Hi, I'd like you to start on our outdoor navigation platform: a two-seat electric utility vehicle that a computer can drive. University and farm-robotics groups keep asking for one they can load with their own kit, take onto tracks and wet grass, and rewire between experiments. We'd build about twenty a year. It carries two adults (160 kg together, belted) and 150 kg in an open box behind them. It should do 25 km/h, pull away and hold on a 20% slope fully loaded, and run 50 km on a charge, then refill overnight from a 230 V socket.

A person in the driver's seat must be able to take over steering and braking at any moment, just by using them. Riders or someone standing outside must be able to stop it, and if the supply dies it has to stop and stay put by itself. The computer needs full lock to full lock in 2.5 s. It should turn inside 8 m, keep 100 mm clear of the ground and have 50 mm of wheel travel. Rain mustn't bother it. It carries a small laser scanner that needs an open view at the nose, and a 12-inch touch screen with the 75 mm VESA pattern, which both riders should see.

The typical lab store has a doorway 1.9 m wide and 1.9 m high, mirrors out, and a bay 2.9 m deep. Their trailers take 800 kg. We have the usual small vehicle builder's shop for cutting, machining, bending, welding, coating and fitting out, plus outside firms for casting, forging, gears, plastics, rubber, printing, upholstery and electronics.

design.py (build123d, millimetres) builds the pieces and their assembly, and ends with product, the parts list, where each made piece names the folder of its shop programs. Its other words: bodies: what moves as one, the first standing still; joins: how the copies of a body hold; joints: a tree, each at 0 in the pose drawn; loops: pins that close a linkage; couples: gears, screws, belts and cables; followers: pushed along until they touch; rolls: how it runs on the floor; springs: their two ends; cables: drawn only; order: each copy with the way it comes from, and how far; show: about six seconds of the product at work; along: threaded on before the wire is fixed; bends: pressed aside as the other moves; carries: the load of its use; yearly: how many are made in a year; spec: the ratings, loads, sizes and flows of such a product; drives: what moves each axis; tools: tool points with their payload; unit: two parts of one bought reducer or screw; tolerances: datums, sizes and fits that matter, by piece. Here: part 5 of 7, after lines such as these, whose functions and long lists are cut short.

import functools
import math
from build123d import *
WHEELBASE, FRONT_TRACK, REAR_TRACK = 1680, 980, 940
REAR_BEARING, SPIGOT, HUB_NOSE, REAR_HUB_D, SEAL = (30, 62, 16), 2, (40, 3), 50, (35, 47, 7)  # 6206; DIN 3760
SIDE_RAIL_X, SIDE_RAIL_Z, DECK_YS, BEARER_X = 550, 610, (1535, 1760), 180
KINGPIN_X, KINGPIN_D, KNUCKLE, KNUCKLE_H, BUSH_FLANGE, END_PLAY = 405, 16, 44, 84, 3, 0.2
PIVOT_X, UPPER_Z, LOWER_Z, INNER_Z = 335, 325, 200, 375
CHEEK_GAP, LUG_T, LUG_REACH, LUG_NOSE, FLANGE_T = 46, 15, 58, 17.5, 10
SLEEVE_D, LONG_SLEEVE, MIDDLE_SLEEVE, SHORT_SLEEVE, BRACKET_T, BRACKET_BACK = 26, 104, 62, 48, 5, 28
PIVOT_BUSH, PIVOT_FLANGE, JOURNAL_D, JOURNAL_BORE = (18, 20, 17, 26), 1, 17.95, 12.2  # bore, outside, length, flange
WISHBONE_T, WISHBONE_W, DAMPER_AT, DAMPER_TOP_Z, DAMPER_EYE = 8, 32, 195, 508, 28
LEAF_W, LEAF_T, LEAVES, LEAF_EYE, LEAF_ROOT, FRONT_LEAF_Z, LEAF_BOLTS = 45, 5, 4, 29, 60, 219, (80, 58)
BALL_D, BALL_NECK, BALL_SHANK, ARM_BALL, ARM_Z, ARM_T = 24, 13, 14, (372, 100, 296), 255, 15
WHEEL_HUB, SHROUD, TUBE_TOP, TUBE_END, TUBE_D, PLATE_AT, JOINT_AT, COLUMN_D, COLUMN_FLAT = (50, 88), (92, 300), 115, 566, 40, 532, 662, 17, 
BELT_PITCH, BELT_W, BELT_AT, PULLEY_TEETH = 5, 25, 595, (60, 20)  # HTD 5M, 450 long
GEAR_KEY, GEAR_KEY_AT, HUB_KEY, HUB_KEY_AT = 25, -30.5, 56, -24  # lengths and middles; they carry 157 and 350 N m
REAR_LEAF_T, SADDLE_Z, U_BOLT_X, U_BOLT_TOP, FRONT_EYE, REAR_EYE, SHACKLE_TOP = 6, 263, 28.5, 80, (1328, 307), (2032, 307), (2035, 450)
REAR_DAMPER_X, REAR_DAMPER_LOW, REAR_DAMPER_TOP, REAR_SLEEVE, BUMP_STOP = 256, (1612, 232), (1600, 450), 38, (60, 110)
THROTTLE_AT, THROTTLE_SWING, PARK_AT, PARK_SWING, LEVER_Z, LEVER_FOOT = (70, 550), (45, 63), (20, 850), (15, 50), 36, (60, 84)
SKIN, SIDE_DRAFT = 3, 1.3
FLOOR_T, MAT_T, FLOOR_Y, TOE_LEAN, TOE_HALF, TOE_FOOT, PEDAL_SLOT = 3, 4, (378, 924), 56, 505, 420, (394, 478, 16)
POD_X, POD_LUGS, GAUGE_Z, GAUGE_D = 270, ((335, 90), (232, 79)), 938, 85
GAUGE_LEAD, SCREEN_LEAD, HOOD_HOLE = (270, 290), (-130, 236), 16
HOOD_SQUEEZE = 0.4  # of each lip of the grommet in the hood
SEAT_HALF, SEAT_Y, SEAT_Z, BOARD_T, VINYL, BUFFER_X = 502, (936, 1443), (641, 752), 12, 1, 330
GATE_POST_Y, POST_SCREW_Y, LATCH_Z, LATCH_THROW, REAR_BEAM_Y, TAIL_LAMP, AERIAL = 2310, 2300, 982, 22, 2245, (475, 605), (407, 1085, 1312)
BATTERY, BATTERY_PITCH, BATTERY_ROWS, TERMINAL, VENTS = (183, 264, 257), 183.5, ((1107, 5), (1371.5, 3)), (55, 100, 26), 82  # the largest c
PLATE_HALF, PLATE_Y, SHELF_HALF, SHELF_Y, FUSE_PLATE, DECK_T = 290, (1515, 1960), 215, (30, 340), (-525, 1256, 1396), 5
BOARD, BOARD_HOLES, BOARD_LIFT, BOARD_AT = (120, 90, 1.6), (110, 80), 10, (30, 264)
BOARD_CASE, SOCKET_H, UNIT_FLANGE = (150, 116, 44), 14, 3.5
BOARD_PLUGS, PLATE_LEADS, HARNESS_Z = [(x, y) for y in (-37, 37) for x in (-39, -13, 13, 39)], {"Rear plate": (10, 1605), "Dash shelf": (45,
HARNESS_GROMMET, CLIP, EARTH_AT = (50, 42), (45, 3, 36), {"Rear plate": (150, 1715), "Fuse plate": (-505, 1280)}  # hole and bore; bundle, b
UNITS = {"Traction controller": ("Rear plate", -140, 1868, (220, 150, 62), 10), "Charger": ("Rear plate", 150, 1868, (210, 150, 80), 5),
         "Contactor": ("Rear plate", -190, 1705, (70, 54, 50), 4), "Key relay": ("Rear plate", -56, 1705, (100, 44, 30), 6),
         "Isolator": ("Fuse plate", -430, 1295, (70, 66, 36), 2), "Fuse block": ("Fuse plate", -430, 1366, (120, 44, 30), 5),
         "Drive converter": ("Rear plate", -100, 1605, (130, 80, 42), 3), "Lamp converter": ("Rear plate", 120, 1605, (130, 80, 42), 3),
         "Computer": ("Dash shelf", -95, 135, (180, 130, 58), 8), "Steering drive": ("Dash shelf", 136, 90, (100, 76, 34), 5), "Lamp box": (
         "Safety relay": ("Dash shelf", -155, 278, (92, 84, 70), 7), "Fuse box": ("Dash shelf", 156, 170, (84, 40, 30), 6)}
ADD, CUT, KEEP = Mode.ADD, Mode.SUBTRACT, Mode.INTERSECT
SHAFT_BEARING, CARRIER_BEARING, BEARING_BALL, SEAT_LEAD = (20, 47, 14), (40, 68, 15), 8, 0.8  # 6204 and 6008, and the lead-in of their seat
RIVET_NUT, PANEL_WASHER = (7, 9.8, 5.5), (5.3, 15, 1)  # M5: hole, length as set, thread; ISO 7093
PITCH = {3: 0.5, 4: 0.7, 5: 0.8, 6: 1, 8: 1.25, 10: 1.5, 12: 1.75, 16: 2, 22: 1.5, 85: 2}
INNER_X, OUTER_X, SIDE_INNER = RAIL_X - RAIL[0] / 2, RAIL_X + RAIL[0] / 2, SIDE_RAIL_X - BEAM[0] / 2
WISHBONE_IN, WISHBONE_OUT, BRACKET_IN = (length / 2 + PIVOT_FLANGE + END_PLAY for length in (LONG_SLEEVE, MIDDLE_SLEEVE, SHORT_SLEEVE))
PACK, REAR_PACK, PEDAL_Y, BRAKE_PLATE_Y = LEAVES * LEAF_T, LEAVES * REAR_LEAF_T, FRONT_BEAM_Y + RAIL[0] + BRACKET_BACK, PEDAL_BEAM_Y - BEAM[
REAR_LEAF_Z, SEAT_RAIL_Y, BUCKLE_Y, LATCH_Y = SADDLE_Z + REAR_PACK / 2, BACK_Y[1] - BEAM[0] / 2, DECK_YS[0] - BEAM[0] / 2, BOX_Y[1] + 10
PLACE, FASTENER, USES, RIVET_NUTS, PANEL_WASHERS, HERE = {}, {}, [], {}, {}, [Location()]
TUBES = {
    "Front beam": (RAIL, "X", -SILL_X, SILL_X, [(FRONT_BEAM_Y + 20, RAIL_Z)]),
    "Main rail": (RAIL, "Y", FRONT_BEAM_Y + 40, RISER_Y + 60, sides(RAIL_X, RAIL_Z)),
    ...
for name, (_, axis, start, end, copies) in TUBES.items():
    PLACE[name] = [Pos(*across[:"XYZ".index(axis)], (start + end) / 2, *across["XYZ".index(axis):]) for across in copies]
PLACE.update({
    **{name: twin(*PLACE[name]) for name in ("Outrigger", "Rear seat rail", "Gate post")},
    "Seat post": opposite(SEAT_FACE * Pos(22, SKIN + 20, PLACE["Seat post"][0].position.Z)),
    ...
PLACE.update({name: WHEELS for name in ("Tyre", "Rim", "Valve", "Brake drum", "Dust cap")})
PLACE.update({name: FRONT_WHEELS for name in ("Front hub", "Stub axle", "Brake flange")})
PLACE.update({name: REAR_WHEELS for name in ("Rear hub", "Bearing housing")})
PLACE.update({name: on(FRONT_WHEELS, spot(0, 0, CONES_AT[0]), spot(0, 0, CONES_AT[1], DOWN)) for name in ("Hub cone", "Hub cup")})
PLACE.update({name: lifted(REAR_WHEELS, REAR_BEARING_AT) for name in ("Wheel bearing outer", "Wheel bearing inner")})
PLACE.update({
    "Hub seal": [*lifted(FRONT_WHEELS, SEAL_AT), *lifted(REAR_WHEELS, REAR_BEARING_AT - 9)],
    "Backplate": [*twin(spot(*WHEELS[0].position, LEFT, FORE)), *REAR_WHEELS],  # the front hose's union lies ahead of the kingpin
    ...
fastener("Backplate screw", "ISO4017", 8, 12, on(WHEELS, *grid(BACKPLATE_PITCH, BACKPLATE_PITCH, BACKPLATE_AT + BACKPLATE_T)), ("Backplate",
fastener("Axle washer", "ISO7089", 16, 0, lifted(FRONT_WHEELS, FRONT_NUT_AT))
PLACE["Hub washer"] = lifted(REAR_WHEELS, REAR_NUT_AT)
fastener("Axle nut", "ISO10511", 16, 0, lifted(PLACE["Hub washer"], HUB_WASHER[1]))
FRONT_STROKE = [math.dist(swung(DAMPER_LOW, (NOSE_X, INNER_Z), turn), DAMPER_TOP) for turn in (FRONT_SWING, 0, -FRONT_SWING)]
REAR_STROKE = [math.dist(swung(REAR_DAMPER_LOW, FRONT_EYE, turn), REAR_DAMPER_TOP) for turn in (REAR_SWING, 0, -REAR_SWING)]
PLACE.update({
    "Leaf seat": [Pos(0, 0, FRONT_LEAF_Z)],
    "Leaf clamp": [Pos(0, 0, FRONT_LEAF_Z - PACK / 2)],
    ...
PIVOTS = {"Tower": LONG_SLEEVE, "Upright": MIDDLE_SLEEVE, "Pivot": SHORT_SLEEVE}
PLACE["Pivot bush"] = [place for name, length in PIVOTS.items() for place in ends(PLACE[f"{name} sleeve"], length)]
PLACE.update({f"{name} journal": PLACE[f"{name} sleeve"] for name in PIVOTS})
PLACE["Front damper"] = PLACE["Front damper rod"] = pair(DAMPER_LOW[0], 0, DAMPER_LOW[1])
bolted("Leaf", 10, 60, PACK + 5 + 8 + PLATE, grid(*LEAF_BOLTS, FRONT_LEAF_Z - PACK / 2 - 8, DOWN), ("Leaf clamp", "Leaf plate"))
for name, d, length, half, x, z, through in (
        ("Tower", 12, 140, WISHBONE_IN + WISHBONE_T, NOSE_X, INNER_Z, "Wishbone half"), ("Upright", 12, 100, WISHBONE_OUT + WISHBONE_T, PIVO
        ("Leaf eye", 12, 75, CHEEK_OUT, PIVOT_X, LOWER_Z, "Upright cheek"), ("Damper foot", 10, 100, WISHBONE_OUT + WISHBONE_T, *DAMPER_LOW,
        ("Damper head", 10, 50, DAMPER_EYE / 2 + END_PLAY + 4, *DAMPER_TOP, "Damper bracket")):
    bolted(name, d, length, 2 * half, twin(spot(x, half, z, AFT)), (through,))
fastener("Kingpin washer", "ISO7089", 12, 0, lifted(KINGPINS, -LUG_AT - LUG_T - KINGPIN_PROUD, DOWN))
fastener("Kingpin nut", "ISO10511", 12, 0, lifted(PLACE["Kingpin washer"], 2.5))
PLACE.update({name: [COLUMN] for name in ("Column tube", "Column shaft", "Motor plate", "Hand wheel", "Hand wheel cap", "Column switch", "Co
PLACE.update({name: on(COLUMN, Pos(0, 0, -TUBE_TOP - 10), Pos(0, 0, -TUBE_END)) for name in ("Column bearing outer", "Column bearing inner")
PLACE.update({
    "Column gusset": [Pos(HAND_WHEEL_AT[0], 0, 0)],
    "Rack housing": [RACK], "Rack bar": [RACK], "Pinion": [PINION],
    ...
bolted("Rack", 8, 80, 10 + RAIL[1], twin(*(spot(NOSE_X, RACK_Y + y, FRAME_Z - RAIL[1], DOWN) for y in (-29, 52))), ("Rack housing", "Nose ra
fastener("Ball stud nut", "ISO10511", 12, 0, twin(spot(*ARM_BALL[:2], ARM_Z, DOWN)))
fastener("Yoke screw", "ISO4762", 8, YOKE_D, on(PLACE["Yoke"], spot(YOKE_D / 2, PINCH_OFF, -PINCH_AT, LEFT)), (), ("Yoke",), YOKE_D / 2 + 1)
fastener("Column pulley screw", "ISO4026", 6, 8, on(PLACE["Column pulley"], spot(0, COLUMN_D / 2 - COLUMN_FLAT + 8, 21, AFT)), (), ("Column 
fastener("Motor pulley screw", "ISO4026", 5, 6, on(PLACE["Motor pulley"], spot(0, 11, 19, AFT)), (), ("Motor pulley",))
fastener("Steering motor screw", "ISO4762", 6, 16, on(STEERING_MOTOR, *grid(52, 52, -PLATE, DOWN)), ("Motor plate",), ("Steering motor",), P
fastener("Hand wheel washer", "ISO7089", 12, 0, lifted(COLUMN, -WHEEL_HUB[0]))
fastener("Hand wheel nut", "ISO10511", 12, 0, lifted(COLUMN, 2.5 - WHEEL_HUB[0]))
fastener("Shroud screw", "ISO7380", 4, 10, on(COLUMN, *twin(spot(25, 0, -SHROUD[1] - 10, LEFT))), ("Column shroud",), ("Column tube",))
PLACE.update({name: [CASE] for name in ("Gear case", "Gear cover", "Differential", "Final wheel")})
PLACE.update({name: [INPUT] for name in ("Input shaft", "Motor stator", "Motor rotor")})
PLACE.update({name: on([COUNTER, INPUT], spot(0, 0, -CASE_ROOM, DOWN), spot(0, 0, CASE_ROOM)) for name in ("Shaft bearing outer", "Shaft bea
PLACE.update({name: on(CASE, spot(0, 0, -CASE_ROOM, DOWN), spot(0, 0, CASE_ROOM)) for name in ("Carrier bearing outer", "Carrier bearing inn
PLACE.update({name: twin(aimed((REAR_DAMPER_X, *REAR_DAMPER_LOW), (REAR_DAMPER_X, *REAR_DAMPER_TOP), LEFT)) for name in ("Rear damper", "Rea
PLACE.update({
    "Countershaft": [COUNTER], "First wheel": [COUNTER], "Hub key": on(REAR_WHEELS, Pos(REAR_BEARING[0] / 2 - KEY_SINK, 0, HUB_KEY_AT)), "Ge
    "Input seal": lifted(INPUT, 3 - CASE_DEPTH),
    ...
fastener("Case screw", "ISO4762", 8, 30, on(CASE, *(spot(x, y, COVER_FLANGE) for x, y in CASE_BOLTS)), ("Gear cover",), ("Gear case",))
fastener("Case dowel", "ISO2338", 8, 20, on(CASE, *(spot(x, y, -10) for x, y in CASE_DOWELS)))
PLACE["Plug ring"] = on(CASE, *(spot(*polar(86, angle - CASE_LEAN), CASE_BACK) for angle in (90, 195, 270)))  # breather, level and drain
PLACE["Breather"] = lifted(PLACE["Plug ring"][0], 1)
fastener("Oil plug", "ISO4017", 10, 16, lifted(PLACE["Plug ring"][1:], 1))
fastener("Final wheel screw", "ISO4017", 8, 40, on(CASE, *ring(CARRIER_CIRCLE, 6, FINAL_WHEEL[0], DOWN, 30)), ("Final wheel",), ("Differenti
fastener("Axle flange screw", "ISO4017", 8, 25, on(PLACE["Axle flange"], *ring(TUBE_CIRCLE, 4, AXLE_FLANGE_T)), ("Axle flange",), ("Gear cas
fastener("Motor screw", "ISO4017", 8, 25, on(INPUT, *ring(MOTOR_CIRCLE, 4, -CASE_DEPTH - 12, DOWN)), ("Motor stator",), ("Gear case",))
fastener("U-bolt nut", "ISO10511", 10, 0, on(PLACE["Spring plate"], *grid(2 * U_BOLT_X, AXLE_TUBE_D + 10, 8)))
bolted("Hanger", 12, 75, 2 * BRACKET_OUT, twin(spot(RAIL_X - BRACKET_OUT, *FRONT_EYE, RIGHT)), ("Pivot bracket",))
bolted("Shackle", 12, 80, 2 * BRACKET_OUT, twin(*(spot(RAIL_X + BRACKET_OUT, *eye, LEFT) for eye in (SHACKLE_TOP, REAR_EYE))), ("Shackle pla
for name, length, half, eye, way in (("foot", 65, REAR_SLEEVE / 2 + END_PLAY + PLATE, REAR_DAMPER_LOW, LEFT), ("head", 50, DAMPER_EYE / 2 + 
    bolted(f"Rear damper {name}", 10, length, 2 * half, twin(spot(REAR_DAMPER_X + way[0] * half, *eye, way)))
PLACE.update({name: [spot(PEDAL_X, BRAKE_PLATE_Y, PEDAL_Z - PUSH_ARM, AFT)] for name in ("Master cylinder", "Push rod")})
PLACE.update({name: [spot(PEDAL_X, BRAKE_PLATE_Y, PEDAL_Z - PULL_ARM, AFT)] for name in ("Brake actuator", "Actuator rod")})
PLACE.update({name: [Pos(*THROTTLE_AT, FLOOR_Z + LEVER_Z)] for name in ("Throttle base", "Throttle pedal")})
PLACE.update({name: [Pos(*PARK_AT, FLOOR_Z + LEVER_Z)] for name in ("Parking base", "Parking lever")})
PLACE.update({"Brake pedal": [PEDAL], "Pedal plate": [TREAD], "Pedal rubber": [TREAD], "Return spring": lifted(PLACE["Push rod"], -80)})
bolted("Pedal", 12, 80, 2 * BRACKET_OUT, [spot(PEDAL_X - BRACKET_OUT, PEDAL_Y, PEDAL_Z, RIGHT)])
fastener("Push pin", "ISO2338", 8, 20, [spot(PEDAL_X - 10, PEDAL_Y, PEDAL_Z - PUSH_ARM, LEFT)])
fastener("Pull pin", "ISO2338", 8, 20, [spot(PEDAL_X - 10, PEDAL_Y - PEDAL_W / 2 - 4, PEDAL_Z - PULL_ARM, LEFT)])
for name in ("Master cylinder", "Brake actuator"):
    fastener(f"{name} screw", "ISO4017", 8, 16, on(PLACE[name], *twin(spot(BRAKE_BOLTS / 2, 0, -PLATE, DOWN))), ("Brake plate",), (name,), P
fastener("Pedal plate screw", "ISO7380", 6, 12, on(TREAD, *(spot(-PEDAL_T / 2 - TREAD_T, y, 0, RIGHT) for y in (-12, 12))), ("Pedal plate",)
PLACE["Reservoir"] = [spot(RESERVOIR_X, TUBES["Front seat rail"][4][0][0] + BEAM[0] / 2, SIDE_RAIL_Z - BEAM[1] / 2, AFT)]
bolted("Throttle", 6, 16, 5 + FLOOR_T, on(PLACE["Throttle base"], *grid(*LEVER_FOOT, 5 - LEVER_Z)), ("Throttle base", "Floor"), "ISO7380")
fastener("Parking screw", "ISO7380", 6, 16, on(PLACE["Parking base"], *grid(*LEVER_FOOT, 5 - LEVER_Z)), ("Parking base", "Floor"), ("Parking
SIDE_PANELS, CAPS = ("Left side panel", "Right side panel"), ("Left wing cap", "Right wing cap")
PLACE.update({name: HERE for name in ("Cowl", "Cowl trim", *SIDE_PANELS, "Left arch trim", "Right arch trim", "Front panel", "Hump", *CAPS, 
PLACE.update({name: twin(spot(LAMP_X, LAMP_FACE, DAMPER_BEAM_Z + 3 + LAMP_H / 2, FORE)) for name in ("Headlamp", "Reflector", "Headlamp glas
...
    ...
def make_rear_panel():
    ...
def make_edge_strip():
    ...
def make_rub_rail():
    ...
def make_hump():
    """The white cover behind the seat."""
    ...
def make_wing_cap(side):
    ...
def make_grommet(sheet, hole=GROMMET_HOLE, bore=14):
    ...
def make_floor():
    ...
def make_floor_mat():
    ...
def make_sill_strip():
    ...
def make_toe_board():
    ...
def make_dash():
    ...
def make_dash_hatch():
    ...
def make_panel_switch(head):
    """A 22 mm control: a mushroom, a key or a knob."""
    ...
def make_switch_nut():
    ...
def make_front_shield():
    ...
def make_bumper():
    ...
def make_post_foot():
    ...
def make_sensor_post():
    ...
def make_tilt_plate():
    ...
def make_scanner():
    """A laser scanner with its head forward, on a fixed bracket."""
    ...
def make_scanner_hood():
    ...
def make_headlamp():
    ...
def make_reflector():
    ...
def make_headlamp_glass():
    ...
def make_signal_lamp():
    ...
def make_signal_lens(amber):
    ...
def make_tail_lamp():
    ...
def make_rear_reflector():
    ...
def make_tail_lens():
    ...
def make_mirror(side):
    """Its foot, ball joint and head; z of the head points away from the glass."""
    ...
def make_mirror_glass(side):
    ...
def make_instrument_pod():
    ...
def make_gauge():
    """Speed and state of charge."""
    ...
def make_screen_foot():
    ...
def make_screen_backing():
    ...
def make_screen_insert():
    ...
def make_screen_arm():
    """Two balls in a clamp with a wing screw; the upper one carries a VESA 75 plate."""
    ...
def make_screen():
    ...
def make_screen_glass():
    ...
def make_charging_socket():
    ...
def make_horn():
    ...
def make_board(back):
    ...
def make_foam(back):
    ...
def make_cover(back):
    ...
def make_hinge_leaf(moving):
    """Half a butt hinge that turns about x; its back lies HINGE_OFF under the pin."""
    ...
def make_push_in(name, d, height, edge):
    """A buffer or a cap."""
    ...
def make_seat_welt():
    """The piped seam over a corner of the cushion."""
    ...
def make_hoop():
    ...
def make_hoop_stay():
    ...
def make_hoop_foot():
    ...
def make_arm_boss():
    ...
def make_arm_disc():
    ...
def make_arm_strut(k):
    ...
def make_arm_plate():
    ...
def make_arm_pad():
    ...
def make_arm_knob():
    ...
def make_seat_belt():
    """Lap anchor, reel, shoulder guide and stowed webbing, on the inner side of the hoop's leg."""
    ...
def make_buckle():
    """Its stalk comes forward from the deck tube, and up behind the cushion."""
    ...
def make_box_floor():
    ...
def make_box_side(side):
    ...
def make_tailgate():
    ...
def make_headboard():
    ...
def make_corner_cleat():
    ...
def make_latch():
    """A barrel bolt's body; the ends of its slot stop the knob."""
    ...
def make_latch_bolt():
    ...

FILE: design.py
def make_aerial():
    with BuildPart() as aerial:
        pad(oblong(-28, 28, -10, 10, 4), 0, 3, Plane.XZ)
        block(-10, 10, -22, -2, -10, 16, 3)
        turned(stepped(16, (12, 60), (5, AERIAL[2] - AERIAL[1])), place=Pos(0, -12, 0))
        screw_holes(aerial, "Aerial")
    return aerial.part


# ---------------------------------------------------------------- batteries and electrics

def make_battery():
    """A 6 V block of size GC2, with its vent caps between two studs; the plus stud, on +x, has the wider foot."""
    half, long, top = BATTERY[0] / 2, BATTERY[1] / 2, BATTERY[2]
    with BuildPart() as battery:
        block(-half, half, -long, long, 0, top, 6)
        fillet(battery.faces().sort_by(Axis.Z)[0].edges(), 3)
        for y in (-VENTS, 0, VENTS):
            pad(disc(30, 0, y), top, top + 14)
        for side, foot in ((1, 24), (-1, 18)):
            turned(stepped(top, (foot, top + 10), (8, top + TERMINAL[2])), place=Pos(side * TERMINAL[0], side * TERMINAL[1], 0))
    return battery.part


def terminal(name, k):
    """The top of a cased unit's terminal, in its own coordinates."""
    _, _, _, (width, depth, height), count = UNITS[name]
    return (k + 0.5 - count / 2) * (width - 8) / count, 12 - depth / 2, height + 8


def make_unit(name):
    """A cased unit on its flange, with a row of terminals; the large ones are finned."""
    _, _, _, (width, depth, height), count = UNITS[name]
    with BuildPart() as unit:
        block(-width / 2 - 13, width / 2 + 13, -depth / 2, depth / 2, 0, UNIT_FLANGE, 4)
        block(-width / 2, width / 2, -depth / 2, depth / 2, UNIT_FLANGE, height, 4)
        for x in range(16 - width // 2, width // 2 - 16, 14) if depth > 78 and height < 66 or depth > 100 else ():
            block(x, x + 8, 28 - depth / 2, depth / 2, height - 10, height, mode=CUT)
        for k in range(count):
            pad(disc(10, *terminal(name, k)[:2]), height, terminal(name, k)[2])
        if name == "Isolator":
            pad(disc(30, 0, 12), height, height + 12)
            block(-28, 28, 7, 17, height + 12, height + 34, 4)  # its key
        screw_holes(unit, name)
    return unit.part


def make_plate(name):
    extent = {"Rear plate": (-PLATE_HALF, PLATE_HALF, *PLATE_Y), "Dash shelf": (-SHELF_HALF, SHELF_HALF, *SHELF_Y), "Fuse plate": (FUSE_PLATE[0], -OUTER_X, *FUSE_PLATE[1:])}[name]
    with BuildPart() as plate:
        block(*extent, 0, DECK_T, 8)
        if name in PLATE_LEADS:
            pocket(disc(HARNESS_GROMMET[0], *PLATE_LEADS[name]), 0, DECK_T)
        if name == "Dash shelf":
            with Locations(BOARD_AT), GridLocations(*BOARD_HOLES, 2, 2):
                Hole(1.5)  # M3, for the standoffs
        screw_holes(plate, name)
    return plate.part


def make_board_case():
    """Its flange seals on the shelf; a keyed, sealed socket stands over each of the board's terminal blocks."""  # without its gasket
    width, depth, height = BOARD_CASE
    with BuildPart() as case:
        block(-width / 2 - 13, width / 2 + 13, -depth / 2, depth / 2, 0, UNIT_FLANGE, 4)
        block(-width / 2, width / 2, -depth / 2, depth / 2, UNIT_FLANGE, height, 6)
        block(4 - width / 2, width / 2 - 4, 4 - depth / 2, depth / 2 - 4, 0, height - 4, 3, CUT)
        for x, y in BOARD_PLUGS:
            pad(Pos(x, y) * hexagon(18), height, height + 4)
            pad(disc(12, x, y), height - 9, height + SOCKET_H)
        screw_holes(case, "Board case")
    return case.part


def make_harness_clip():
    bundle, band, screw = CLIP
    r = bundle / 2 + band
    with BuildPart() as clip:
        pad(disc(2 * r, 0, r), -7.5, 7.5, Plane.XZ)
        block(0, screw + 8, -7.5, 7.5, 0, 2)
        pocket(disc(bundle, 0, r), -7.5, 7.5, Plane.XZ)
        screw_holes(clip, "Harness clip")
    return clip.part


def make_standoff():
    with BuildPart() as standoff:
        pad(hexagon(5.5), 0, BOARD_LIFT)
        pad(disc(3), -5, 0)
        pocket(disc(3), 3, BOARD_LIFT)
    return standoff.part


def make_interface_board():
    with BuildPart() as board:
        with BuildSketch():
            Rectangle(*BOARD[:2])
            with GridLocations(*BOARD_HOLES, 2, 2):
                Circle(1.6, mode=CUT)
        extrude(amount=BOARD[2])
    return board.part

def placed(name, part=None):
    """Each copy of a piece in its place; a fastener's shape comes from its size."""
    return [place * (make_fastener(*FASTENER[name]) if part is None else part) for place in PLACE[name]]


if __name__ == "__main__":
    assembly = Compound(children=[
        *placed("Front beam", make_tube("Front beam")),  # Front beam
        *placed("Main rail", make_tube("Main rail")),  # Main rail
        *placed("Nose rail", make_tube("Nose rail")),  # Nose rail
        *placed("Cross member", make_tube("Cross member")),  # Cross member
        *placed("Outrigger", make_tube("Outrigger")),  # Outrigger
        *placed("Sill tube", make_tube("Sill tube")),  # Sill tube
        *placed("Tray bearer", make_tube("Tray bearer")),  # Tray bearer
        *placed("Tower", make_tube("Tower")),  # Tower
        *placed("Damper beam", make_tube("Damper beam")),  # Damper beam
        *placed("Dash post", make_tube("Dash post")),  # Dash post
        *placed("Dash tube", make_tube("Dash tube")),  # Dash tube
        *placed("Dash strut", make_tube("Dash strut")),  # Dash strut
        *placed("Bumper stay", make_tube("Bumper stay")),  # Bumper stay
        *placed("Riser", make_tube("Riser")),  # Riser
        *placed("Rear rail", make_tube("Rear rail")),  # Rear rail
        *placed("Seat post", make_tube("Seat post")),  # Seat post
        *placed("Side post", make_tube("Side post")),  # Side post
        *placed("Side rail", make_tube("Side rail")),  # Side rail
        *placed("Front seat rail", make_tube("Front seat rail")),  # Front seat rail
        *placed("Rear seat rail", make_tube("Rear seat rail")),  # Rear seat rail
        *placed("Deck post", make_tube("Deck post")),  # Deck post
        *placed("Deck tube", make_tube("Deck tube")),  # Deck tube
        *placed("Backrest post", make_tube("Backrest post")),  # Backrest post
        *placed("Front box post", make_tube("Front box post")),  # Front box post
        *placed("Rear box post", make_tube("Rear box post")),  # Rear box post
        *placed("Box bearer", make_tube("Box bearer")),  # Box bearer
        *placed("Rear beam", make_tube("Rear beam")),  # Rear beam
        *placed("Floor stiffener", make_tube("Floor stiffener")),  # Floor stiffener
        *placed("Wing stay", make_tube("Wing stay")),  # Wing stay
        *placed("Battery bar", make_tube("Battery bar")),  # Battery bar
        *placed("Rear battery bar", make_tube("Rear battery bar")),  # Rear battery bar
        *placed("Gate sill", make_tube("Gate sill")),  # Gate sill
        *placed("Bumper plate", make_bumper_plate()),  # Bumper plate
        *placed("Leaf plate", make_leaf_plate()),  # Leaf plate
        *placed("Brake plate", make_brake_plate()),  # Brake plate
        *placed("Parking plate", make_parking_plate()),  # Parking plate
        *placed("Hinge pad", make_hinge_pad()),  # Hinge pad
        *placed("Battery tray", make_battery_tray()),  # Battery tray
        *placed("Panel tab", make_panel_tab()),  # Panel tab
        *placed("Lip tab", make_lip_tab()),  # Lip tab
        *placed("Mirror bracket", make_mirror_bracket()),  # Mirror bracket
        *placed("Hump pillar", make_pillar("Hump pillar")),  # Hump pillar
        *placed("Cap pillar", make_pillar("Cap pillar")),  # Cap pillar
        *placed("Lamp shelf", make_lamp_shelf()),  # Lamp shelf
        *placed("Lamp strap", make_lamp_strap()),  # Lamp strap
        *placed("Beam plug", make_beam_plug()),  # Beam plug
        *placed("Damper bracket", make_damper_bracket()),  # Damper bracket
        *placed("Pivot bracket", make_pivot_bracket()),  # Pivot bracket
        *placed("Tyre", make_tyre()),  # Tyre
        *placed("Rim", make_rim()),  # Rim
        *placed("Valve", make_valve()),  # Valve
        *placed("Brake drum", make_brake_drum()),  # Brake drum
        *placed("Backplate", make_backplate()),  # Backplate
        *placed("Dust cap", make_dust_cap()),  # Dust cap
        *placed("Front hub", make_front_hub()),  # Front hub
        *placed("Stub axle", make_stub_axle()),  # Stub axle
        *placed("Brake flange", make_brake_flange()),  # Brake flange
        *placed("Rear hub", make_rear_hub()),  # Rear hub
        *placed("Bearing housing", make_bearing_housing()),  # Bearing housing
        *placed("Hub cone", make_cone()),  # Hub cone
        *placed("Hub cup", make_cup()),  # Hub cup
        *placed("Wheel bearing outer", make_ring(40.1, *REAR_BEARING[1:])),  # Wheel bearing outer
        *placed("Wheel bearing inner", make_wheel_bearing_inner()),  # Wheel bearing inner
        *placed("Hub seal", make_ring(*SEAL)),  # Hub seal
        *placed("Left half shaft", make_half_shaft(1)),  # Left half shaft
        *placed("Right half shaft", make_half_shaft(-1)),  # Right half shaft
        *placed("Wheel stud", make_wheel_stud()),  # Wheel stud
        *placed("Wheel nut", make_wheel_nut()),  # Wheel nut
        *placed("Backplate screw"),  # Backplate screw
        *placed("Axle washer"),  # Axle washer
        *placed("Hub washer", make_hub_washer()),  # Hub washer
        *placed("Axle nut"),  # Axle nut
        *placed("Castle nut", make_castle_nut()),  # Castle nut
        *placed("Split pin", make_split_pin()),  # Split pin
        *placed("Leaf seat", make_leaf_seat()),  # Leaf seat
        *placed("Leaf clamp", make_leaf_clamp()),  # Leaf clamp
        *placed("Leaf arm", make_leaf_arm(PACK, PIVOT_X - LEAF_ROOT, FRONT_LEAF_Z - LOWER_Z, CHEEK_GAP - 2 * END_PLAY)),  # Leaf arm
        *placed("Wishbone half", make_wishbone_half()),  # Wishbone half
        *placed("Wishbone web", make_wishbone_web()),  # Wishbone web
        *placed("Tower sleeve", make_sleeve(LONG_SLEEVE)),  # Tower sleeve
        *placed("Upright sleeve", make_sleeve(MIDDLE_SLEEVE)),  # Upright sleeve
        *placed("Pivot sleeve", make_sleeve(SHORT_SLEEVE)),  # Pivot sleeve
        *placed("Tower journal", make_journal(LONG_SLEEVE)),  # Tower journal
        *placed("Upright journal", make_journal(MIDDLE_SLEEVE)),  # Upright journal
        *placed("Pivot journal", make_journal(SHORT_SLEEVE)),  # Pivot journal
        *placed("Upright cheek", make_upright_cheek()),  # Upright cheek
        *placed("Kingpin lug", make_kingpin_lug()),  # Kingpin lug
        *placed("Knuckle", make_knuckle()),  # Knuckle
        *placed("Kingpin", make_kingpin()),  # Kingpin
        *placed("Kingpin bush", make_bush(KINGPIN_D + 0.08, 22, 16, 28, BUSH_FLANGE)),  # Kingpin bush
        *placed("Steering arm", make_steering_arm()),  # Steering arm
        *placed("Pivot bush", make_bush(*PIVOT_BUSH, PIVOT_FLANGE)),  # Pivot bush
        *placed("Front damper", make_damper(FRONT_STROKE, 2 * (WISHBONE_OUT - END_PLAY))),  # Front damper
        *placed("Front damper rod", make_damper_rod(FRONT_STROKE, DAMPER_EYE)),  # Front damper rod
        *placed("Leaf bolt"),  # Leaf bolt
        *placed("Leaf nut"),  # Leaf nut
        *placed("Tower bolt"),  # Tower bolt
        *placed("Tower nut"),  # Tower nut
        *placed("Upright bolt"),  # Upright bolt
        *placed("Upright nut"),  # Upright nut
        *placed("Leaf eye bolt"),  # Leaf eye bolt
        *placed("Leaf eye nut"),  # Leaf eye nut
        *placed("Damper foot bolt"),  # Damper foot bolt
        *placed("Damper foot nut"),  # Damper foot nut
        *placed("Damper head bolt"),  # Damper head bolt
        *placed("Damper head nut"),  # Damper head nut
        *placed("Kingpin washer"),  # Kingpin washer
        *placed("Kingpin nut"),  # Kingpin nut
        *placed("Column tube", make_column_tube()),  # Column tube
        *placed("Column shaft", make_column_shaft()),  # Column shaft
        *placed("Motor plate", make_motor_plate()),  # Motor plate
        *placed("Hand wheel", make_hand_wheel()),  # Hand wheel
        *placed("Hand wheel cap", make_hand_wheel_cap()),  # Hand wheel cap
        *placed("Column switch", make_column_switch()),  # Column switch
        *placed("Column shroud", make_column_shroud()),  # Column shroud
        *placed("Column bearing outer", make_ring(22.9, 35, 10)),  # Column bearing outer
        *placed("Column bearing inner", make_ring(17, 22.8, 10)),  # Column bearing inner
        *placed("Column gusset", make_column_gusset()),  # Column gusset
        *placed("Rack housing", make_rack_housing()),  # Rack housing
        *placed("Rack bar", make_rack_bar()),  # Rack bar
        *placed("Pinion", make_pinion()),  # Pinion
        *placed("Bellows", make_bellows()),  # Bellows
        *placed("Tie rod", make_tie_rod()),  # Tie rod
        *placed("Ball stud", make_ball_stud()),  # Ball stud
        *placed("Limit switch", make_limit_switch()),  # Limit switch
        *placed("Yoke", make_yoke()),  # Yoke
        *placed("Cross", make_cross()),  # Cross
        *placed("Middle shaft", make_middle_shaft()),  # Middle shaft
        *placed("Steering motor", make_steering_motor()),  # Steering motor
        *placed("Steering motor shaft", make_steering_motor_shaft()),  # Steering motor shaft
        *placed("Column pulley", make_pulley(PULLEY_TEETH[0], COLUMN_D, COLUMN_D / 2 - COLUMN_FLAT, 36, "Column pulley screw", BELT_AT - TUBE_END)),  # Column pulley
        *placed("Steering belt", make_steering_belt()),  # Steering belt
        *placed("Motor pulley", make_pulley(PULLEY_TEETH[1], 12, 5, 24, "Motor pulley screw")),  # Motor pulley
        *placed("Rack bolt"),  # Rack bolt
        *placed("Rack nut"),  # Rack nut
        *placed("Ball stud nut"),  # Ball stud nut
        *placed("Yoke screw"),  # Yoke screw
        *placed("Column pulley screw"),  # Column pulley screw
        *placed("Motor pulley screw"),  # Motor pulley screw
        *placed("Steering motor screw"),  # Steering motor screw
        *placed("Hand wheel washer"),  # Hand wheel washer
        *placed("Hand wheel nut"),  # Hand wheel nut
        *placed("Shroud screw"),  # Shroud screw
        *placed("Gear case", make_gear_case()),  # Gear case
        *placed("Gear cover", make_gear_cover()),  # Gear cover
        *placed("Differential", make_differential()),  # Differential
        *placed("Final wheel", make_final_wheel()),  # Final wheel
        *placed("Input shaft", make_input_shaft()),  # Input shaft
        *placed("Motor stator", make_motor_stator()),  # Motor stator
        *placed("Motor rotor", make_motor_rotor()),  # Motor rotor
        *placed("Shaft bearing outer", make_race(SHAFT_BEARING, True)),  # Shaft bearing outer
        *placed("Shaft bearing inner", make_race(SHAFT_BEARING, False)),  # Shaft bearing inner
        *placed("Carrier bearing outer", make_race(CARRIER_BEARING, True)),  # Carrier bearing outer
        *placed("Carrier bearing inner", make_race(CARRIER_BEARING, False)),  # Carrier bearing inner
        *placed("Rear damper", make_damper(REAR_STROKE, REAR_SLEEVE)),  # Rear damper
        *placed("Rear damper rod", make_damper_rod(REAR_STROKE, DAMPER_EYE)),  # Rear damper rod
        *placed("Countershaft", make_countershaft()),  # Countershaft
        *placed("First wheel", make_first_wheel()),  # First wheel
        *placed("Hub key", make_key(HUB_KEY)),  # Hub key
        *placed("Gear key", make_key(GEAR_KEY)),  # Gear key
        *placed("Input seal", make_ring(20, 35, 7)),  # Input seal
        *placed("Side gear", make_side_gear()),  # Side gear
        *placed("Axle flange", make_axle_flange()),  # Axle flange
        *placed("Left axle tube", make_axle_tube(1)),  # Left axle tube
        *placed("Right axle tube", make_axle_tube(-1)),  # Right axle tube
        *placed("Saddle", make_saddle()),  # Saddle
        *placed("Spring plate", make_spring_plate()),  # Spring plate
        *placed("U-bolt", make_u_bolt()),  # U-bolt
        *placed("Damper lug", make_damper_lug()),  # Damper lug
        *placed("Bump stop", make_bump_stop()),  # Bump stop
        *placed("Rear leaf", make_rear_leaf()),  # Rear leaf
        *placed("Leaf tail", make_leaf_arm(REAR_PACK, REAR_EYE[0] - WHEELBASE - LEAF_ROOT, REAR_EYE[1] - REAR_LEAF_Z, 2 * (BRACKET_IN - END_PLAY))),  # Leaf tail
        *placed("Shackle plate", make_shackle_plate()),  # Shackle plate
        *placed("Case screw"),  # Case screw
        *placed("Case dowel"),  # Case dowel
        *placed("Plug ring", make_ring(10.2, 14, 1)),  # Plug ring
        *placed("Breather", make_breather()),  # Breather
        *placed("Oil plug"),  # Oil plug
        *placed("Final wheel screw"),  # Final wheel screw
        *placed("Axle flange screw"),  # Axle flange screw
        *placed("Motor screw"),  # Motor screw
        *placed("U-bolt nut"),  # U-bolt nut
        *placed("Hanger bolt"),  # Hanger bolt
        *placed("Hanger nut"),  # Hanger nut
        *placed("Shackle bolt"),  # Shackle bolt
        *placed("Shackle nut"),  # Shackle nut
        *placed("Rear damper foot bolt"),  # Rear damper foot bolt
        *placed("Rear damper foot nut"),  # Rear damper foot nut
        *placed("Rear damper head bolt"),  # Rear damper head bolt
        *placed("Rear damper head nut"),  # Rear damper head nut
        *placed("Master cylinder", make_master_cylinder()),  # Master cylinder
        *placed("Reservoir", make_reservoir()),  # Reservoir
        *placed("Push rod", make_push_rod()),  # Push rod
        *placed("Brake actuator", make_brake_actuator()),  # Brake actuator
        *placed("Actuator rod", make_actuator_rod()),  # Actuator rod
        *placed("Throttle base", make_lever_base("Throttle base", THROTTLE_SWING)),  # Throttle base
        *placed("Throttle pedal", make_throttle_pedal()),  # Throttle pedal
        *placed("Parking base", make_lever_base("Parking base", PARK_SWING)),  # Parking base
        *placed("Parking lever", make_parking_lever()),  # Parking lever
        *placed("Brake pedal", make_brake_pedal()),  # Brake pedal
        *placed("Pedal plate", make_pedal_plate()),  # Pedal plate
        *placed("Pedal rubber", make_pedal_rubber()),  # Pedal rubber
        *placed("Return spring", make_ring(16, 20, 68)),  # Return spring
        *placed("Pedal bolt"),  # Pedal bolt
        *placed("Pedal nut"),  # Pedal nut
        *placed("Push pin"),  # Push pin
        *placed("Pull pin"),  # Pull pin
        *placed("Master cylinder screw"),  # Master cylinder screw
        *placed("Brake actuator screw"),  # Brake actuator screw
        *placed("Pedal plate screw"),  # Pedal plate screw
        *placed("Throttle bolt"),  # Throttle bolt
        *placed("Throttle nut"),  # Throttle nut
        *placed("Parking screw"),  # Parking screw
        *placed("Cowl", make_cowl()),  # Cowl
        *placed("Cowl trim", make_cowl_trim()),  # Cowl trim
        *placed("Left side panel", make_side_panel(1)),  # Left side panel
        *placed("Right side panel", make_side_panel(-1)),  # Right side panel
        *placed("Left arch trim", make_arch_trim(1)),  # Left arch trim
        *placed("Right arch trim", make_arch_trim(-1)),  # Right arch trim
        *placed("Front panel", make_front_panel()),  # Front panel
        *placed("Hump", make_hump()),  # Hump
        *placed("Left wing cap", make_wing_cap(1)),  # Left wing cap
        *placed("Right wing cap", make_wing_cap(-1)),  # Right wing cap
        *placed("Floor", make_floor()),  # Floor
        *placed("Floor mat", make_floor_mat()),  # Floor mat
        *placed("Toe board", make_toe_board()),  # Toe board
        *placed("Dash", make_dash()),  # Dash
        *placed("Front shield", make_front_shield()),  # Front shield
        *placed("Instrument pod", make_instrument_pod()),  # Instrument pod
        *placed("Screen foot", make_screen_foot()),  # Screen foot
        *placed("Screen arm", make_screen_arm()),  # Screen arm
        *placed("Headlamp", make_headlamp()),  # Headlamp
        *placed("Reflector", make_reflector()),  # Reflector
        *placed("Headlamp glass", make_headlamp_glass()),  # Headlamp glass
        *placed("Signal lamp", make_signal_lamp()),  # Signal lamp
        *placed("Amber lens", make_signal_lens(True)),  # Amber lens
        *placed("Clear lens", make_signal_lens(False)),  # Clear lens
        *placed("Tail lamp", make_tail_lamp()),  # Tail lamp
        *placed("Tail lens", make_tail_lens()),  # Tail lens
        *placed("Left mirror", make_mirror(1)),  # Left mirror
        *placed("Left mirror glass", make_mirror_glass(1)),  # Left mirror glass
        *placed("Right mirror", make_mirror(-1)),  # Right mirror
        *placed("Right mirror glass", make_mirror_glass(-1)),  # Right mirror glass

        *placed("Tilt plate", make_tilt_plate()),  # Tilt plate
        *placed("Scanner", make_scanner()),  # Scanner
        *placed("Scanner hood", make_scanner_hood()),  # Scanner hood
        *placed("Stop button", make_panel_switch("mushroom")),  # Stop button
        *placed("Key switch", make_panel_switch("key")),  # Key switch
        *placed("Direction switch", make_panel_switch("knob")),  # Direction switch
        *placed("Switch nut", make_switch_nut()),  # Switch nut
        *placed("Rear panel", make_rear_panel()),  # Rear panel
        *placed("Edge strip", make_edge_strip()),  # Edge strip
        *placed("Rub rail", make_rub_rail()),  # Rub rail
        *placed("Bumper", make_bumper()),  # Bumper
        *placed("Post foot", make_post_foot()),  # Post foot
        *placed("Sensor post", make_sensor_post()),  # Sensor post
        *placed("Screen", make_screen()),  # Screen
        *placed("Screen glass", make_screen_glass()),  # Screen glass
        *placed("Gauge", make_gauge()),  # Gauge
        *placed("Charging socket", make_charging_socket()),  # Charging socket
        *placed("Horn", make_horn()),  # Horn
        *placed("Shield grommet", make_grommet(2)),  # Shield grommet
        *placed("Floor grommet", make_grommet(FLOOR_T)),  # Floor grommet
        *placed("Toe board screw"),  # Toe board screw
        *placed("Toe board top screw"),  # Toe board top screw
        *placed("Dash screw"),  # Dash screw
        *placed("Rub rail screw"),  # Rub rail screw
        *placed("Panel screw"),  # Panel screw
        *placed("Front panel screw"),  # Front panel screw
        *placed("Wing screw"),  # Wing screw
        *placed("Flare bolt"),  # Flare bolt
        *placed("Flare washer"),  # Flare washer
        *placed("Flare nut"),  # Flare nut
        *placed("Hump screw"),  # Hump screw
        *placed("Cap screw"),  # Cap screw
        *placed("Lip screw"),  # Lip screw
        *placed("Mirror screw"),  # Mirror screw
        *placed("Shield screw"),  # Shield screw
        *placed("Headlamp screw"),  # Headlamp screw
        *placed("Signal screw"),  # Signal screw
        *placed("Tail lamp screw"),  # Tail lamp screw
        *placed("Cover screw"),  # Cover screw
        *placed("Rear reflector", make_rear_reflector()),  # Rear reflector
        *placed("Sill strip", make_sill_strip()),  # Sill strip
        *placed("Hood grommet", make_grommet(SKIN - 2 * HOOD_SQUEEZE, HOOD_HOLE, 7)),  # Hood grommet
        *placed("Bumper screw"),  # Bumper screw
        *placed("Post bolt"),  # Post bolt
        *placed("Post nut"),  # Post nut
        *placed("Scanner screw"),  # Scanner screw
        *placed("Hood screw"),  # Hood screw
        *placed("Pod bolt"),  # Pod bolt
        *placed("Pod washer"),  # Pod washer
        *placed("Pod nut"),  # Pod nut
        *placed("Screen insert", make_screen_insert()),  # Screen insert
        *placed("Screen backing", make_screen_backing()),  # Screen backing
        *placed("Screen foot screw"),  # Screen foot screw
        *placed("Gauge nut", make_ring(GAUGE_D, 96, 6)),  # Gauge nut
        *placed("Dash hatch", make_dash_hatch()),  # Dash hatch
        *placed("Hatch screw"),  # Hatch screw
        *placed("Hatch nut"),  # Hatch nut
        *placed("Screen screw"),  # Screen screw
        *placed("Socket bolt"),  # Socket bolt
        *placed("Socket washer"),  # Socket washer
        *placed("Socket nut"),  # Socket nut
        *placed("Horn screw"),  # Horn screw
        *placed("Seat board", make_board(False)),  # Seat board
        *placed("Seat foam", make_foam(False)),  # Seat foam
        *placed("Seat cover", make_cover(False)),  # Seat cover
        *placed("Backrest board", make_board(True)),  # Backrest board
        *placed("Backrest foam", make_foam(True)),  # Backrest foam
        *placed("Backrest cover", make_cover(True)),  # Backrest cover
        *placed("Arm disc", make_arm_disc()),  # Arm disc
        *placed("Arm plate", make_arm_plate()),  # Arm plate
        *placed("Arm pad", make_arm_pad()),  # Arm pad
        *placed("Short arm strut", make_arm_strut(0)),  # Short arm strut
        *placed("Long arm strut", make_arm_strut(1)),  # Long arm strut
        *placed("Latch", make_latch()),  # Latch
        *placed("Latch bolt", make_latch_bolt()),  # Latch bolt
        *placed("Hoop", make_hoop()),  # Hoop
        *placed("Hoop stay", make_hoop_stay()),  # Hoop stay
        *placed("Hoop foot", make_hoop_foot()),  # Hoop foot
        *placed("Arm boss", make_arm_boss()),  # Arm boss
        *placed("Arm knob", make_arm_knob()),  # Arm knob
        *placed("Seat belt", make_seat_belt()),  # Seat belt
        *placed("Buckle", make_buckle()),  # Buckle
        *placed("Seat buffer", make_push_in("Seat buffer", 24, SEAT_Z[0] - SIDE_RAIL_Z, 2)),  # Seat buffer
        *placed("Post cap", make_push_in("Post cap", 22, 7, 5)),  # Post cap
        *placed("Seat welt", make_seat_welt()),  # Seat welt
        *placed("Fixed leaf", make_hinge_leaf(False)),  # Fixed leaf
        *placed("Moving leaf", make_hinge_leaf(True)),  # Moving leaf
        *placed("Box floor", make_box_floor()),  # Box floor
        *placed("Headboard", make_headboard()),  # Headboard
        *placed("Tailgate", make_tailgate()),  # Tailgate
        *placed("Left box side", make_box_side(1)),  # Left box side
        *placed("Right box side", make_box_side(-1)),  # Right box side
        *placed("Corner cleat", make_corner_cleat()),  # Corner cleat
        *placed("Gate post", make_tube("Gate post")),  # Gate post
        *placed("Aerial", make_aerial()),  # Aerial
        *placed("Arm pin"),  # Arm pin
        *placed("Hoop foot bolt"),  # Hoop foot bolt
        *placed("Hoop foot nut"),  # Hoop foot nut
        *placed("Belt bolt"),  # Belt bolt
        *placed("Buckle bolt"),  # Buckle bolt
        *placed("Buckle nut"),  # Buckle nut
        *placed("Backrest screw"),  # Backrest screw
        *placed("Backrest tee nut", make_tee_nut(8)),  # Backrest tee nut
        *placed("Hinge bolt"),  # Hinge bolt
        *placed("Hinge nut"),  # Hinge nut
        *placed("Seat hinge screw"),  # Seat hinge screw
        *placed("Seat board screw"),  # Seat board screw
        *placed("Seat tee nut", make_tee_nut(5)),  # Seat tee nut
        *placed("Gate hinge bolt"),  # Gate hinge bolt
        *placed("Gate hinge nut"),  # Gate hinge nut
        *placed("Box bolt"),  # Box bolt
        *placed("Box nut"),  # Box nut
        *placed("Aerial bolt"),  # Aerial bolt
        *placed("Aerial nut"),  # Aerial nut
        *placed("Box rivet"),  # Box rivet
        *placed("Latch rivet"),  # Latch rivet
        *placed("Traction controller", make_unit("Traction controller")),  # Traction controller
        *placed("Charger", make_unit("Charger")),  # Charger
        *placed("Contactor", make_unit("Contactor")),  # Contactor
        *placed("Fuse block", make_unit("Fuse block")),  # Fuse block
        *placed("Isolator", make_unit("Isolator")),  # Isolator
        *placed("Key relay", make_unit("Key relay")),  # Key relay
        *placed("Lamp box", make_unit("Lamp box")),  # Lamp box
        *placed("Drive converter", make_unit("Drive converter")),  # Drive converter
        *placed("Lamp converter", make_unit("Lamp converter")),  # Lamp converter
        *placed("Computer", make_unit("Computer")),  # Computer
        *placed("Steering drive", make_unit("Steering drive")),  # Steering drive
        *placed("Safety relay", make_unit("Safety relay")),  # Safety relay
        *placed("Fuse box", make_unit("Fuse box")),  # Fuse box
        *placed("Battery", make_battery()),  # Battery
        *placed("Rear plate", make_plate("Rear plate")),  # Rear plate
        *placed("Dash shelf", make_plate("Dash shelf")),  # Dash shelf
        *placed("Fuse plate", make_plate("Fuse plate")),  # Fuse plate
        *placed("Board case", make_board_case()),  # Board case
        *placed("Harness grommet", make_grommet(DECK_T, *HARNESS_GROMMET)),  # Harness grommet
        *placed("Harness clip", make_harness_clip()),  # Harness clip
        *placed("Interface board", make_interface_board()),  # Interface board
        *placed("Standoff", make_standoff()),  # Standoff
        *placed("Battery rod"),  # Battery rod
        *placed("Battery rod nut"),  # Battery rod nut
        *placed("Rear battery rod"),  # Rear battery rod
        *placed("Rear plate unit screw"),  # Rear plate unit screw
        *placed("Dash shelf unit screw"),  # Dash shelf unit screw
        *placed("Rear plate screw"),  # Rear plate screw
        *placed("Shelf screw"),  # Shelf screw
        *placed("Board screw"),  # Board screw
        *placed("Earth bolt"),  # Earth bolt
        *placed("Earth nut"),  # Earth nut
        *placed("Clip screw"),  # Clip screw
        *placed("Rivet nut", make_rivet_nut()),  # Rivet nut
        *placed("Panel washer", make_ring(*PANEL_WASHER)),  # Panel washer
        *placed("Front panel washer", make_ring(*PANEL_WASHER)),  # Front panel washer
        *placed("Lip washer", make_ring(*PANEL_WASHER)),  # Lip washer
        *placed("Rail spacer", make_spacer("Rail spacer")),  # Rail spacer
        *placed("Belt spacer", make_spacer("Belt spacer")),  # Belt spacer
        *placed("Rack spacer", make_spacer("Rack spacer")),  # Rack spacer
        *placed("Bolt spacer", make_spacer("Bolt spacer")),  # Bolt spacer
    ])


# ---------------------------------------------------------------- the product

STEEL, STRONG, SHEET, ALLOY, CASE_STEEL, ALUMINIUM, PLATE_ALLOY = "mild steel S235", "structural steel S355", "steel DC01", "alloy steel 42CrMo4", "case-hardening steel 16MnCr5", "aluminium 6061-T6", "aluminium 5052-H32"
BLACK, WHITE, DARK, GREY = "black paint", "white plastic", "black plastic", "#3c3d42 plastic"
MADE = [
    (STRONG, BLACK, [*TUBES, "Hoop", "Hoop stay", "Hoop foot", "Brake plate", "Brake pedal", "Post foot", "Sensor post", "Short arm strut", "Long arm strut", "Arm plate", "Wishbone half", "Wishbone web",
                     "Upright cheek", "Kingpin lug", "Knuckle", "Brake flange", "Steering arm", "Axle flange", "Left axle tube", "Right axle tube", "Bearing housing", "Spring plate", "Shackle plate"]),
    (STEEL, BLACK, [*SPACERS, "Bumper plate", "Leaf plate", "Parking plate", "Hinge pad", "Battery tray", "Panel tab", "Lip tab", "Mirror bracket", "Hump pillar", "Cap pillar", "Lamp shelf", "Lamp strap",
                    "Damper bracket", "Pivot bracket", "Tower sleeve", "Upright sleeve", "Pivot sleeve", "Column tube", "Motor plate", "Column gusset", "Pedal plate", "Toe board", "Front shield", "Tilt plate",
                    "Fuse plate", "Arm boss", "Arm disc", "Saddle", "Damper lug"]),
    (STRONG, "zinc steel", ["Leaf clamp", "Hub washer", "U-bolt", "Front hub", "Rear hub"]),
    (ALLOY, "blackened steel", ["Kingpin", "Left half shaft", "Right half shaft", "Column shaft"]),
    (ALLOY, BLACK, ["Stub axle"]),
    ("stainless steel 304", "stainless steel", [f"{name} journal" for name in PIVOTS]),
    (CASE_STEEL, "steel", ["Input shaft", "Countershaft", "First wheel", "Final wheel"]),
    (SHEET, BLACK, ["Box floor", *BOX_SIDES, "Headboard", "Tailgate", "Corner cleat"]),
    (ALUMINIUM, "aluminium", ["Gear case", "Gear cover"]),
    (PLATE_ALLOY, "aluminium", ["Floor", "Rear plate", "Dash shelf", "Scanner hood"]),
    (PLATE_ALLOY, BLACK, ["Dash", "Dash hatch"]),
    ("ABS", WHITE, ["Cowl", *SIDE_PANELS, "Front panel", "Rear panel", "Hump"]),
    ("ABS", DARK, [*CAPS, "Left arch trim", "Right arch trim", "Bumper"]),
    ("PA12", DARK, ["Instrument pod", "Screen foot", "Screen backing", "Column shroud"]),
    ("rubber", "dark grey rubber", ["Floor mat", "Pedal rubber"]),
    ("plywood", "plywood", ["Seat board", "Backrest board"]),
    ("foam", "grey foam", ["Seat foam", "Backrest foam"]),
    ("foam", DARK, ["Arm pad"]),
    ("fabric", GREY, ["Seat cover", "Backrest cover"]),  # vinyl on a knitted backing
    ("FR4", "green", ["Interface board"]),
]
# Each bought unit with its parts: name, material, finish, grams
BOUGHT = {
    "wheel with tubeless tyre 18.5 x 8.5-8, 6 ply, on a steel rim 8 x 7, 4 on 101.6": [("Tyre", "rubber", "#2b2b2d rubber", 5400), ("Rim", "steel", "silver paint", 3100), ("Valve", "rubber", "black rubber", 12)],
    "brake drum 150 x 30, 4 on 101.6": [("Brake drum", "cast iron", BLACK, 1900)],
    "hydraulic drum brake 150 x 26: backplate with a bore of 53 and a spigot of 62, shoes, wheel cylinder and parking lever": [("Backplate", "steel", BLACK, 1400)],
    "knurled press-in wheel stud M12 x 1.5, class 10.9, for a hole of 13": [("Wheel stud", "steel", "zinc steel", 42)],
    "wheel nut M12 x 1.5 with a 60 degree cone, 19 across flats": [("Wheel nut", "steel", "zinc steel", 20)],
    "castle nut DIN 935 M16": [("Castle nut", "steel", "zinc steel", 39)],
    "split pin ISO 1234 4 x 32": [("Split pin", "mild steel", "zinc steel", 3.5)],
    "sealed deep groove ball bearing 6206-2RS, 30 x 62 x 16": [("Wheel bearing inner", "steel", "steel", 65), ("Wheel bearing outer", "steel", "steel", 135)],
    "hub grease cap 47": [("Dust cap", "steel", "zinc steel", 40)],
    "wheel bearing set ISO 355 2DB020: cone with tapered rollers, and cup": [("Hub cone", "steel", "steel", 80), ("Hub cup", "steel", "steel", 40)],
    "NBR lip seal for a shaft of 35 in a bore of 47": [("Hub seal", "rubber NBR", "black rubber", 12)],
    "NBR lip seal for a shaft of 20 in a bore of 35": [("Input seal", "rubber NBR", "black rubber", 9)],
    "flat sealing ring DIN 7603 10 x 14 x 1, copper, for M10": [("Plug ring", "copper, annealed", "copper", 0.6)],
    "breather plug M10 with a splash baffle": [("Breather", "brass", "brass", 28)],
    "deep groove ball bearing 6008, 40 x 68 x 15": [("Carrier bearing inner", "steel", "steel", 65), ("Carrier bearing outer", "steel", "steel", 125)],
    "deep groove ball bearing 6204, 20 x 47 x 14": [("Shaft bearing inner", "steel", "steel", 45), ("Shaft bearing outer", "steel", "steel", 60)],
    "round-ended feather key, C45, 8 wide, 7 high, 56 long": [("Hub key", "steel", "steel", 24)],
    "round-ended feather key, C45, 8 wide, 7 high, 25 long": [("Gear key", "steel", "steel", 10)],
    "flanged plain bush ISO 3547, steel-backed PTFE, 18 x 20 x 17, flange 26 x 1": [("Pivot bush", "steel", "bronze", 9)],
    "flanged sintered bush 16 x 22 x 16, flange 28 x 3": [("Kingpin bush", "sintered bronze", "bronze", 24)],
    "transverse leaf spring, 4 leaves 45 x 5, 670 between bushed eyes": [("Leaf seat", "spring steel", BLACK, 950), ("Leaf arm", "spring steel", BLACK, 1450)],
    "semi-elliptic leaf spring, 4 leaves 45 x 6, 704 between bushed eyes": [("Rear leaf", "spring steel", BLACK, 2800), ("Leaf tail", "spring steel", BLACK, 1800)],
    "hydraulic damper with eyes 10, 147 to 200, with bump and rebound stops": [("Front damper", "steel", BLACK, 480), ("Front damper rod", "steel", "chrome", 190)],
    "hydraulic damper with eyes 10, 190 to 246, with bump and rebound stops": [("Rear damper", "steel", BLACK, 600), ("Rear damper rod", "steel", "chrome", 230)],
    "rubber bump stop 60 x 110, 70 Shore A, with a push-in stem for a hole of 18": [("Bump stop", "rubber", "black rubber", 330)],
    "steering rack and pinion, 100 of stroke in 3 turns, with bellows, and tie rods with balls of 24 on studs M12": [
        ("Rack housing", "aluminium", "aluminium", 950), ("Rack bar", "steel", "steel", 1150), ("Pinion", "steel", "steel", 130), ("Bellows", "rubber", "black rubber", 25), ("Tie rod", "steel", "zinc steel", 350), ("Ball stud", "alloy steel 42CrMo4", "steel", 125)],
    "inductive limit switch IP67, M12 x 1, flush, range 2 mm, 12 V, PNP, NC": [("Limit switch", "brass", "chrome", 30)],
    "telescopic steering shaft with two universal joints, slit yokes for pinch bolts M8, bores 17 with flat": [("Yoke", "steel", "blackened steel", 140), ("Cross", "steel", "steel", 40), ("Middle shaft", "steel", "blackened steel", 480)],
    "right-angle geared DC motor IP65, 24 V 250 W 13 A, 10:1, 300 rpm, 7 N m rated and 14 peak, with encoder and electromagnetic clutch": [("Steering motor", "aluminium", "dark grey paint", 3100), ("Steering motor shaft", "steel", "steel", 150)],
    "timing pulley HTD 5M, 60 teeth, for a belt of 25, bore 17, with a stepped hub": [("Column pulley", "aluminium", "aluminium", 540)],
    "timing pulley HTD 5M, 20 teeth, for a belt of 25, bore 12": [("Motor pulley", "aluminium", "aluminium", 60)],
    "timing belt HTD 450-5M-25": [("Steering belt", "rubber", "black rubber", 45)],
    "steering wheel 360, foam on a steel core, with a long hub": [("Hand wheel", "polyurethane", DARK, 1400)],
    "steering wheel cap 60": [("Hand wheel cap", "ABS", DARK, 25)],
    "column switch IP65, 12 V, with three stalks and absolute steering angle sensor, clamp 40": [("Column switch", "PA6", DARK, 380)],
    "bevel differential gearbox 800 N m, journals 40, flange 6 x M8 on 112, splined side gears with 23 teeth": [("Differential", "ductile iron", "cast iron", 3900), ("Side gear", "steel", "steel", 420)],
    "AC induction motor IP65, 48 V 3.3 kW, 5800 rpm, 48 N m peak, with a splined bore of 19 teeth, encoder, temperature sensor, and a spring-applied brake IP65 of 32 N m, 48 V 40 W, with hand release": [
        ("Motor stator", "steel", "dark grey paint", 21800), ("Motor rotor", "steel", "steel", 8500)],
    "tandem brake master cylinder 17.5 x 20 with push rod, return spring and light switch IP65": [("Master cylinder", "aluminium", "aluminium", 560), ("Push rod", "steel", "zinc steel", 180), ("Return spring", "spring steel", "zinc steel", 20)],
    "remote brake fluid reservoir with two chambers, 0.2 litres": [("Reservoir", "PP", "#e6e3d8 plastic", 290)],
    "linear actuator IP65, 24 V 60 W, 600 N, 60 mm/s, stroke 40, with potentiometer": [("Brake actuator", "aluminium", "aluminium", 1350), ("Actuator rod", "steel", "chrome", 330)],
    "electronic throttle pedal IP65, 0 to 5 V with return spring": [("Throttle base", "PA6", DARK, 350), ("Throttle pedal", "PA6", DARK, 170)],
    "parking brake lever with ratchet": [("Parking base", "steel", BLACK, 550), ("Parking lever", "steel", DARK, 380)],
    "edge clip strip with steel core, for panels of 3, cut to length": [("Cowl trim", "rubber EPDM", "black rubber", 260)],
    "edge clip strip with steel core, for panels of 3, 180 long": [("Edge strip", "rubber EPDM", "black rubber", 15)],
    "rub rail profile 56 x 15, cut to length": [("Rub rail", "rubber EPDM", "black rubber", 700)],
    "ribbed rubber tread strip 72 x 3, cut to length": [("Sill strip", "rubber EPDM", "dark grey rubber", 110)],
    "self-adhesive red reflector 50": [("Rear reflector", "acrylic", "red plastic", 14)],
    "tube plug 60 x 60 x 3": [("Beam plug", "LDPE", DARK, 18)],
    "rectangular headlamp 12 V 35 W": [("Headlamp", "PP", DARK, 260), ("Reflector", "steel", "chrome", 140), ("Headlamp glass", "glass", "clear", 230)],
    "front signal and position lamp 12 V 21 W and 5 W": [("Signal lamp", "ABS", "light grey plastic", 70), ("Amber lens", "acrylic", "#d9730d plastic", 28), ("Clear lens", "acrylic", "clear", 22)],
    "round tail, stop and signal lamp 12 V 4 W, LED": [("Tail lamp", "ABS", "light grey plastic", 60), ("Tail lens", "acrylic", "red plastic", 30)],
    "door mirror on a ball joint, left": [("Left mirror", "ABS", DARK, 420), ("Left mirror glass", "glass", "chrome", 120)],
    "door mirror on a ball joint, right": [("Right mirror", "ABS", DARK, 420), ("Right mirror glass", "glass", "chrome", 120)],
    "laser scanner IP65, 270 degrees, 30 m, 12 V 8 W, on its fixed bracket": [("Scanner", "aluminium", DARK, 560)],
    "touch screen IP65, 12 inch, 12 V 12 W, VESA 75": [("Screen", "aluminium", "dark grey paint", 1350), ("Screen glass", "glass", "black glass", 160)],
    "double ball mount with M8 stud and VESA 75 plate": [("Screen arm", "aluminium", "dark grey paint", 620)],
    "speed and charge gauge 85, IP65, 12 V 2 W": [("Gauge", "ABS", DARK, 190)],
    "clamp nut M85 x 2 for the gauge": [("Gauge nut", "PA6", DARK, 10)],
    "charging inlet IP65, 230 V 16 A, with cap": [("Charging socket", "PA6", DARK, 110)],
    "disc horn 12 V 36 W": [("Horn", "steel", BLACK, 230)],
    "latching mushroom switch IP65 for the emergency stop, two break contacts": [("Stop button", "PA6", "red plastic", 60)],
    "key switch IP65, 22 mm, 48 V 5 A, 3 positions: off, by hand, automatic": [("Key switch", "zinc", "chrome", 70)],
    "selector switch IP65, 22 mm, 3 positions: forward, neutral, reverse": [("Direction switch", "PA6", DARK, 45)],
    "panel nut M22 x 1.5": [("Switch nut", "PA6", DARK, 4)],
    "hinge leaf 70 x 38 x 3.5 with outer knuckles, pin 5": [("Fixed leaf", "steel", "dark grey paint", 70)],
    "hinge leaf 70 x 38 x 3.5 with middle knuckle, 2 of end play, pin 5": [("Moving leaf", "steel", "dark grey paint", 65)],
    "rubber grommet, bore 14, for a hole of 20 in sheet of 2": [("Shield grommet", "rubber", "black rubber", 2)],
    "rubber grommet, bore 14, for a hole of 20 in sheet of 3": [("Floor grommet", "rubber", "black rubber", 2)],
    "sealing rubber grommet IP67, for a cable of 7 and a hole of 16 in sheet of 3": [("Hood grommet", "rubber EPDM", "black rubber", 2)],
    "rubber grommet, bore 42, for a hole of 50 in sheet of 5": [("Harness grommet", "rubber", "black rubber", 8)],
    "rubber-lined pipe clip DIN 3016, 45 x 15": [("Harness clip", "steel", "zinc steel", 30)],
    "rubber buffer 24 x 31 with a push-in stem for a hole of 8": [("Seat buffer", "rubber", "black rubber", 16)],
    "domed cap 22 with a push-in stem for a hole of 8": [("Post cap", "LDPE", DARK, 3)],
    "vinyl piping 4, cut to length": [("Seat welt", "fabric", GREY, 2)],
    "tee nut M5 x 10, four prongs, steel": [("Seat tee nut", "mild steel", "zinc steel", 3)],
    "tee nut M8 x 11, four prongs, steel": [("Backrest tee nut", "mild steel", "zinc steel", 6)],
    "countersunk rivet nut M5 for walls to 3, steel": [("Rivet nut", "steel", "zinc steel", 1.6)],
    "wing screw M10 x 26": [("Arm knob", "zinc", "chrome", 95)],
    "three-point seat belt with lap anchor, reel and shoulder guide": [("Seat belt", "PA6", DARK, 1050)],
    "seat belt buckle on a stalk": [("Buckle", "steel", DARK, 240)],
    "barrel bolt 10 with spring detent, throw 22": [("Latch", "steel", "zinc steel", 110), ("Latch bolt", "steel", "zinc steel", 50)],
    "whip aerial 2.4 GHz on a bracket": [("Aerial", "PA6", DARK, 70)],
    "deep-cycle lead-acid battery 6 V 240 Ah, size GC2": [("Battery", "lead", "#e6e3d8 plastic", 31500)],
    "sealed AC traction controller IP65, 48 V 350 A, with CAN and drivers for contactor and brake": [("Traction controller", "aluminium", "aluminium", 3400)],
    "sealed battery charger IP66, 230 V to 48 V 25 A, isolated, with a drive inhibit contact": [("Charger", "aluminium", "aluminium", 4600)],
    "sealed main contactor IP66, 48 V 200 A, with precharge resistor": [("Contactor", "PA6", DARK, 650)],
    "sealed fuse block IP66, 48 V, with cover: main fuse 300 A, and branch fuses of 32, 40 and 5 A": [("Fuse block", "PA6", DARK, 280)],
    "battery isolator switch IP67, 48 V 300 A, with a removable key": [("Isolator", "PA6", "red plastic", 330)],
    "sealed key relay IP66, 48 V 60 A, with outlets fused 25, 10 and 5 A": [("Key relay", "PA6", DARK, 220)],
    "sealed lamp relay box IP66, 12 V 20 A, with flasher and an outlet for each lamp and the horn": [("Lamp box", "PA6", DARK, 190)],
    "flanged cover IP66, 150 x 116 x 44, with gasket and eight keyed M12 sockets on leads": [("Board case", "polycarbonate", "light grey plastic", 340)],
    "sealed DC converter IP67, 48 V to 24 V 35 A": [("Drive converter", "aluminium", "aluminium", 800)],
    "sealed DC converter IP67, 48 V to 12 V 25 A": [("Lamp converter", "aluminium", "aluminium", 800)],
    "sealed fanless computer IP65, 12 V 45 W with CAN, Ethernet, wireless link and inertial sensor": [("Computer", "aluminium", "dark grey paint", 2300)],
    "sealed two-axis servo drive IP65, 24 V, 30 A and 8 A, with CAN": [("Steering drive", "aluminium", "blue paint", 380)],
    "sealed two-channel safety relay IP65, 12 V, with contacts for 48 V 6 A and radio stop receiver": [("Safety relay", "PA6", "yellow plastic", 320)],
    "sealed blade fuse box IP66, 12 V, 5 ways": [("Fuse box", "PA6", DARK, 90)],
    "brass board pillar, 10 high, with stud and socket M3": [("Standoff", "brass", "brass", 2)],
}
DARK_SCREWS = ("Panel screw", "Front panel screw", "Flare bolt", "Wing screw", "Rub rail screw", "Belt bolt", "Cap screw", "Mirror screw", "Pod bolt", "Backrest screw")


def thread(male, d, start, end, place=Location(), pitch=0):
    return {"male": male, "d": d, "pitch": pitch or PITCH[d], "from": point(place * Pos(0, 0, start)), "to": point(place * Pos(0, 0, end))}


def point(place):
    return [round(v, 3) for v in (place.position if isinstance(place, Location) else place)]


def way_of(place, axis="z_dir"):
    return [round(v, 5) for v in getattr(Plane(place), axis)]


STUD_SEAT = ARM_Z - ARM_BALL[2]
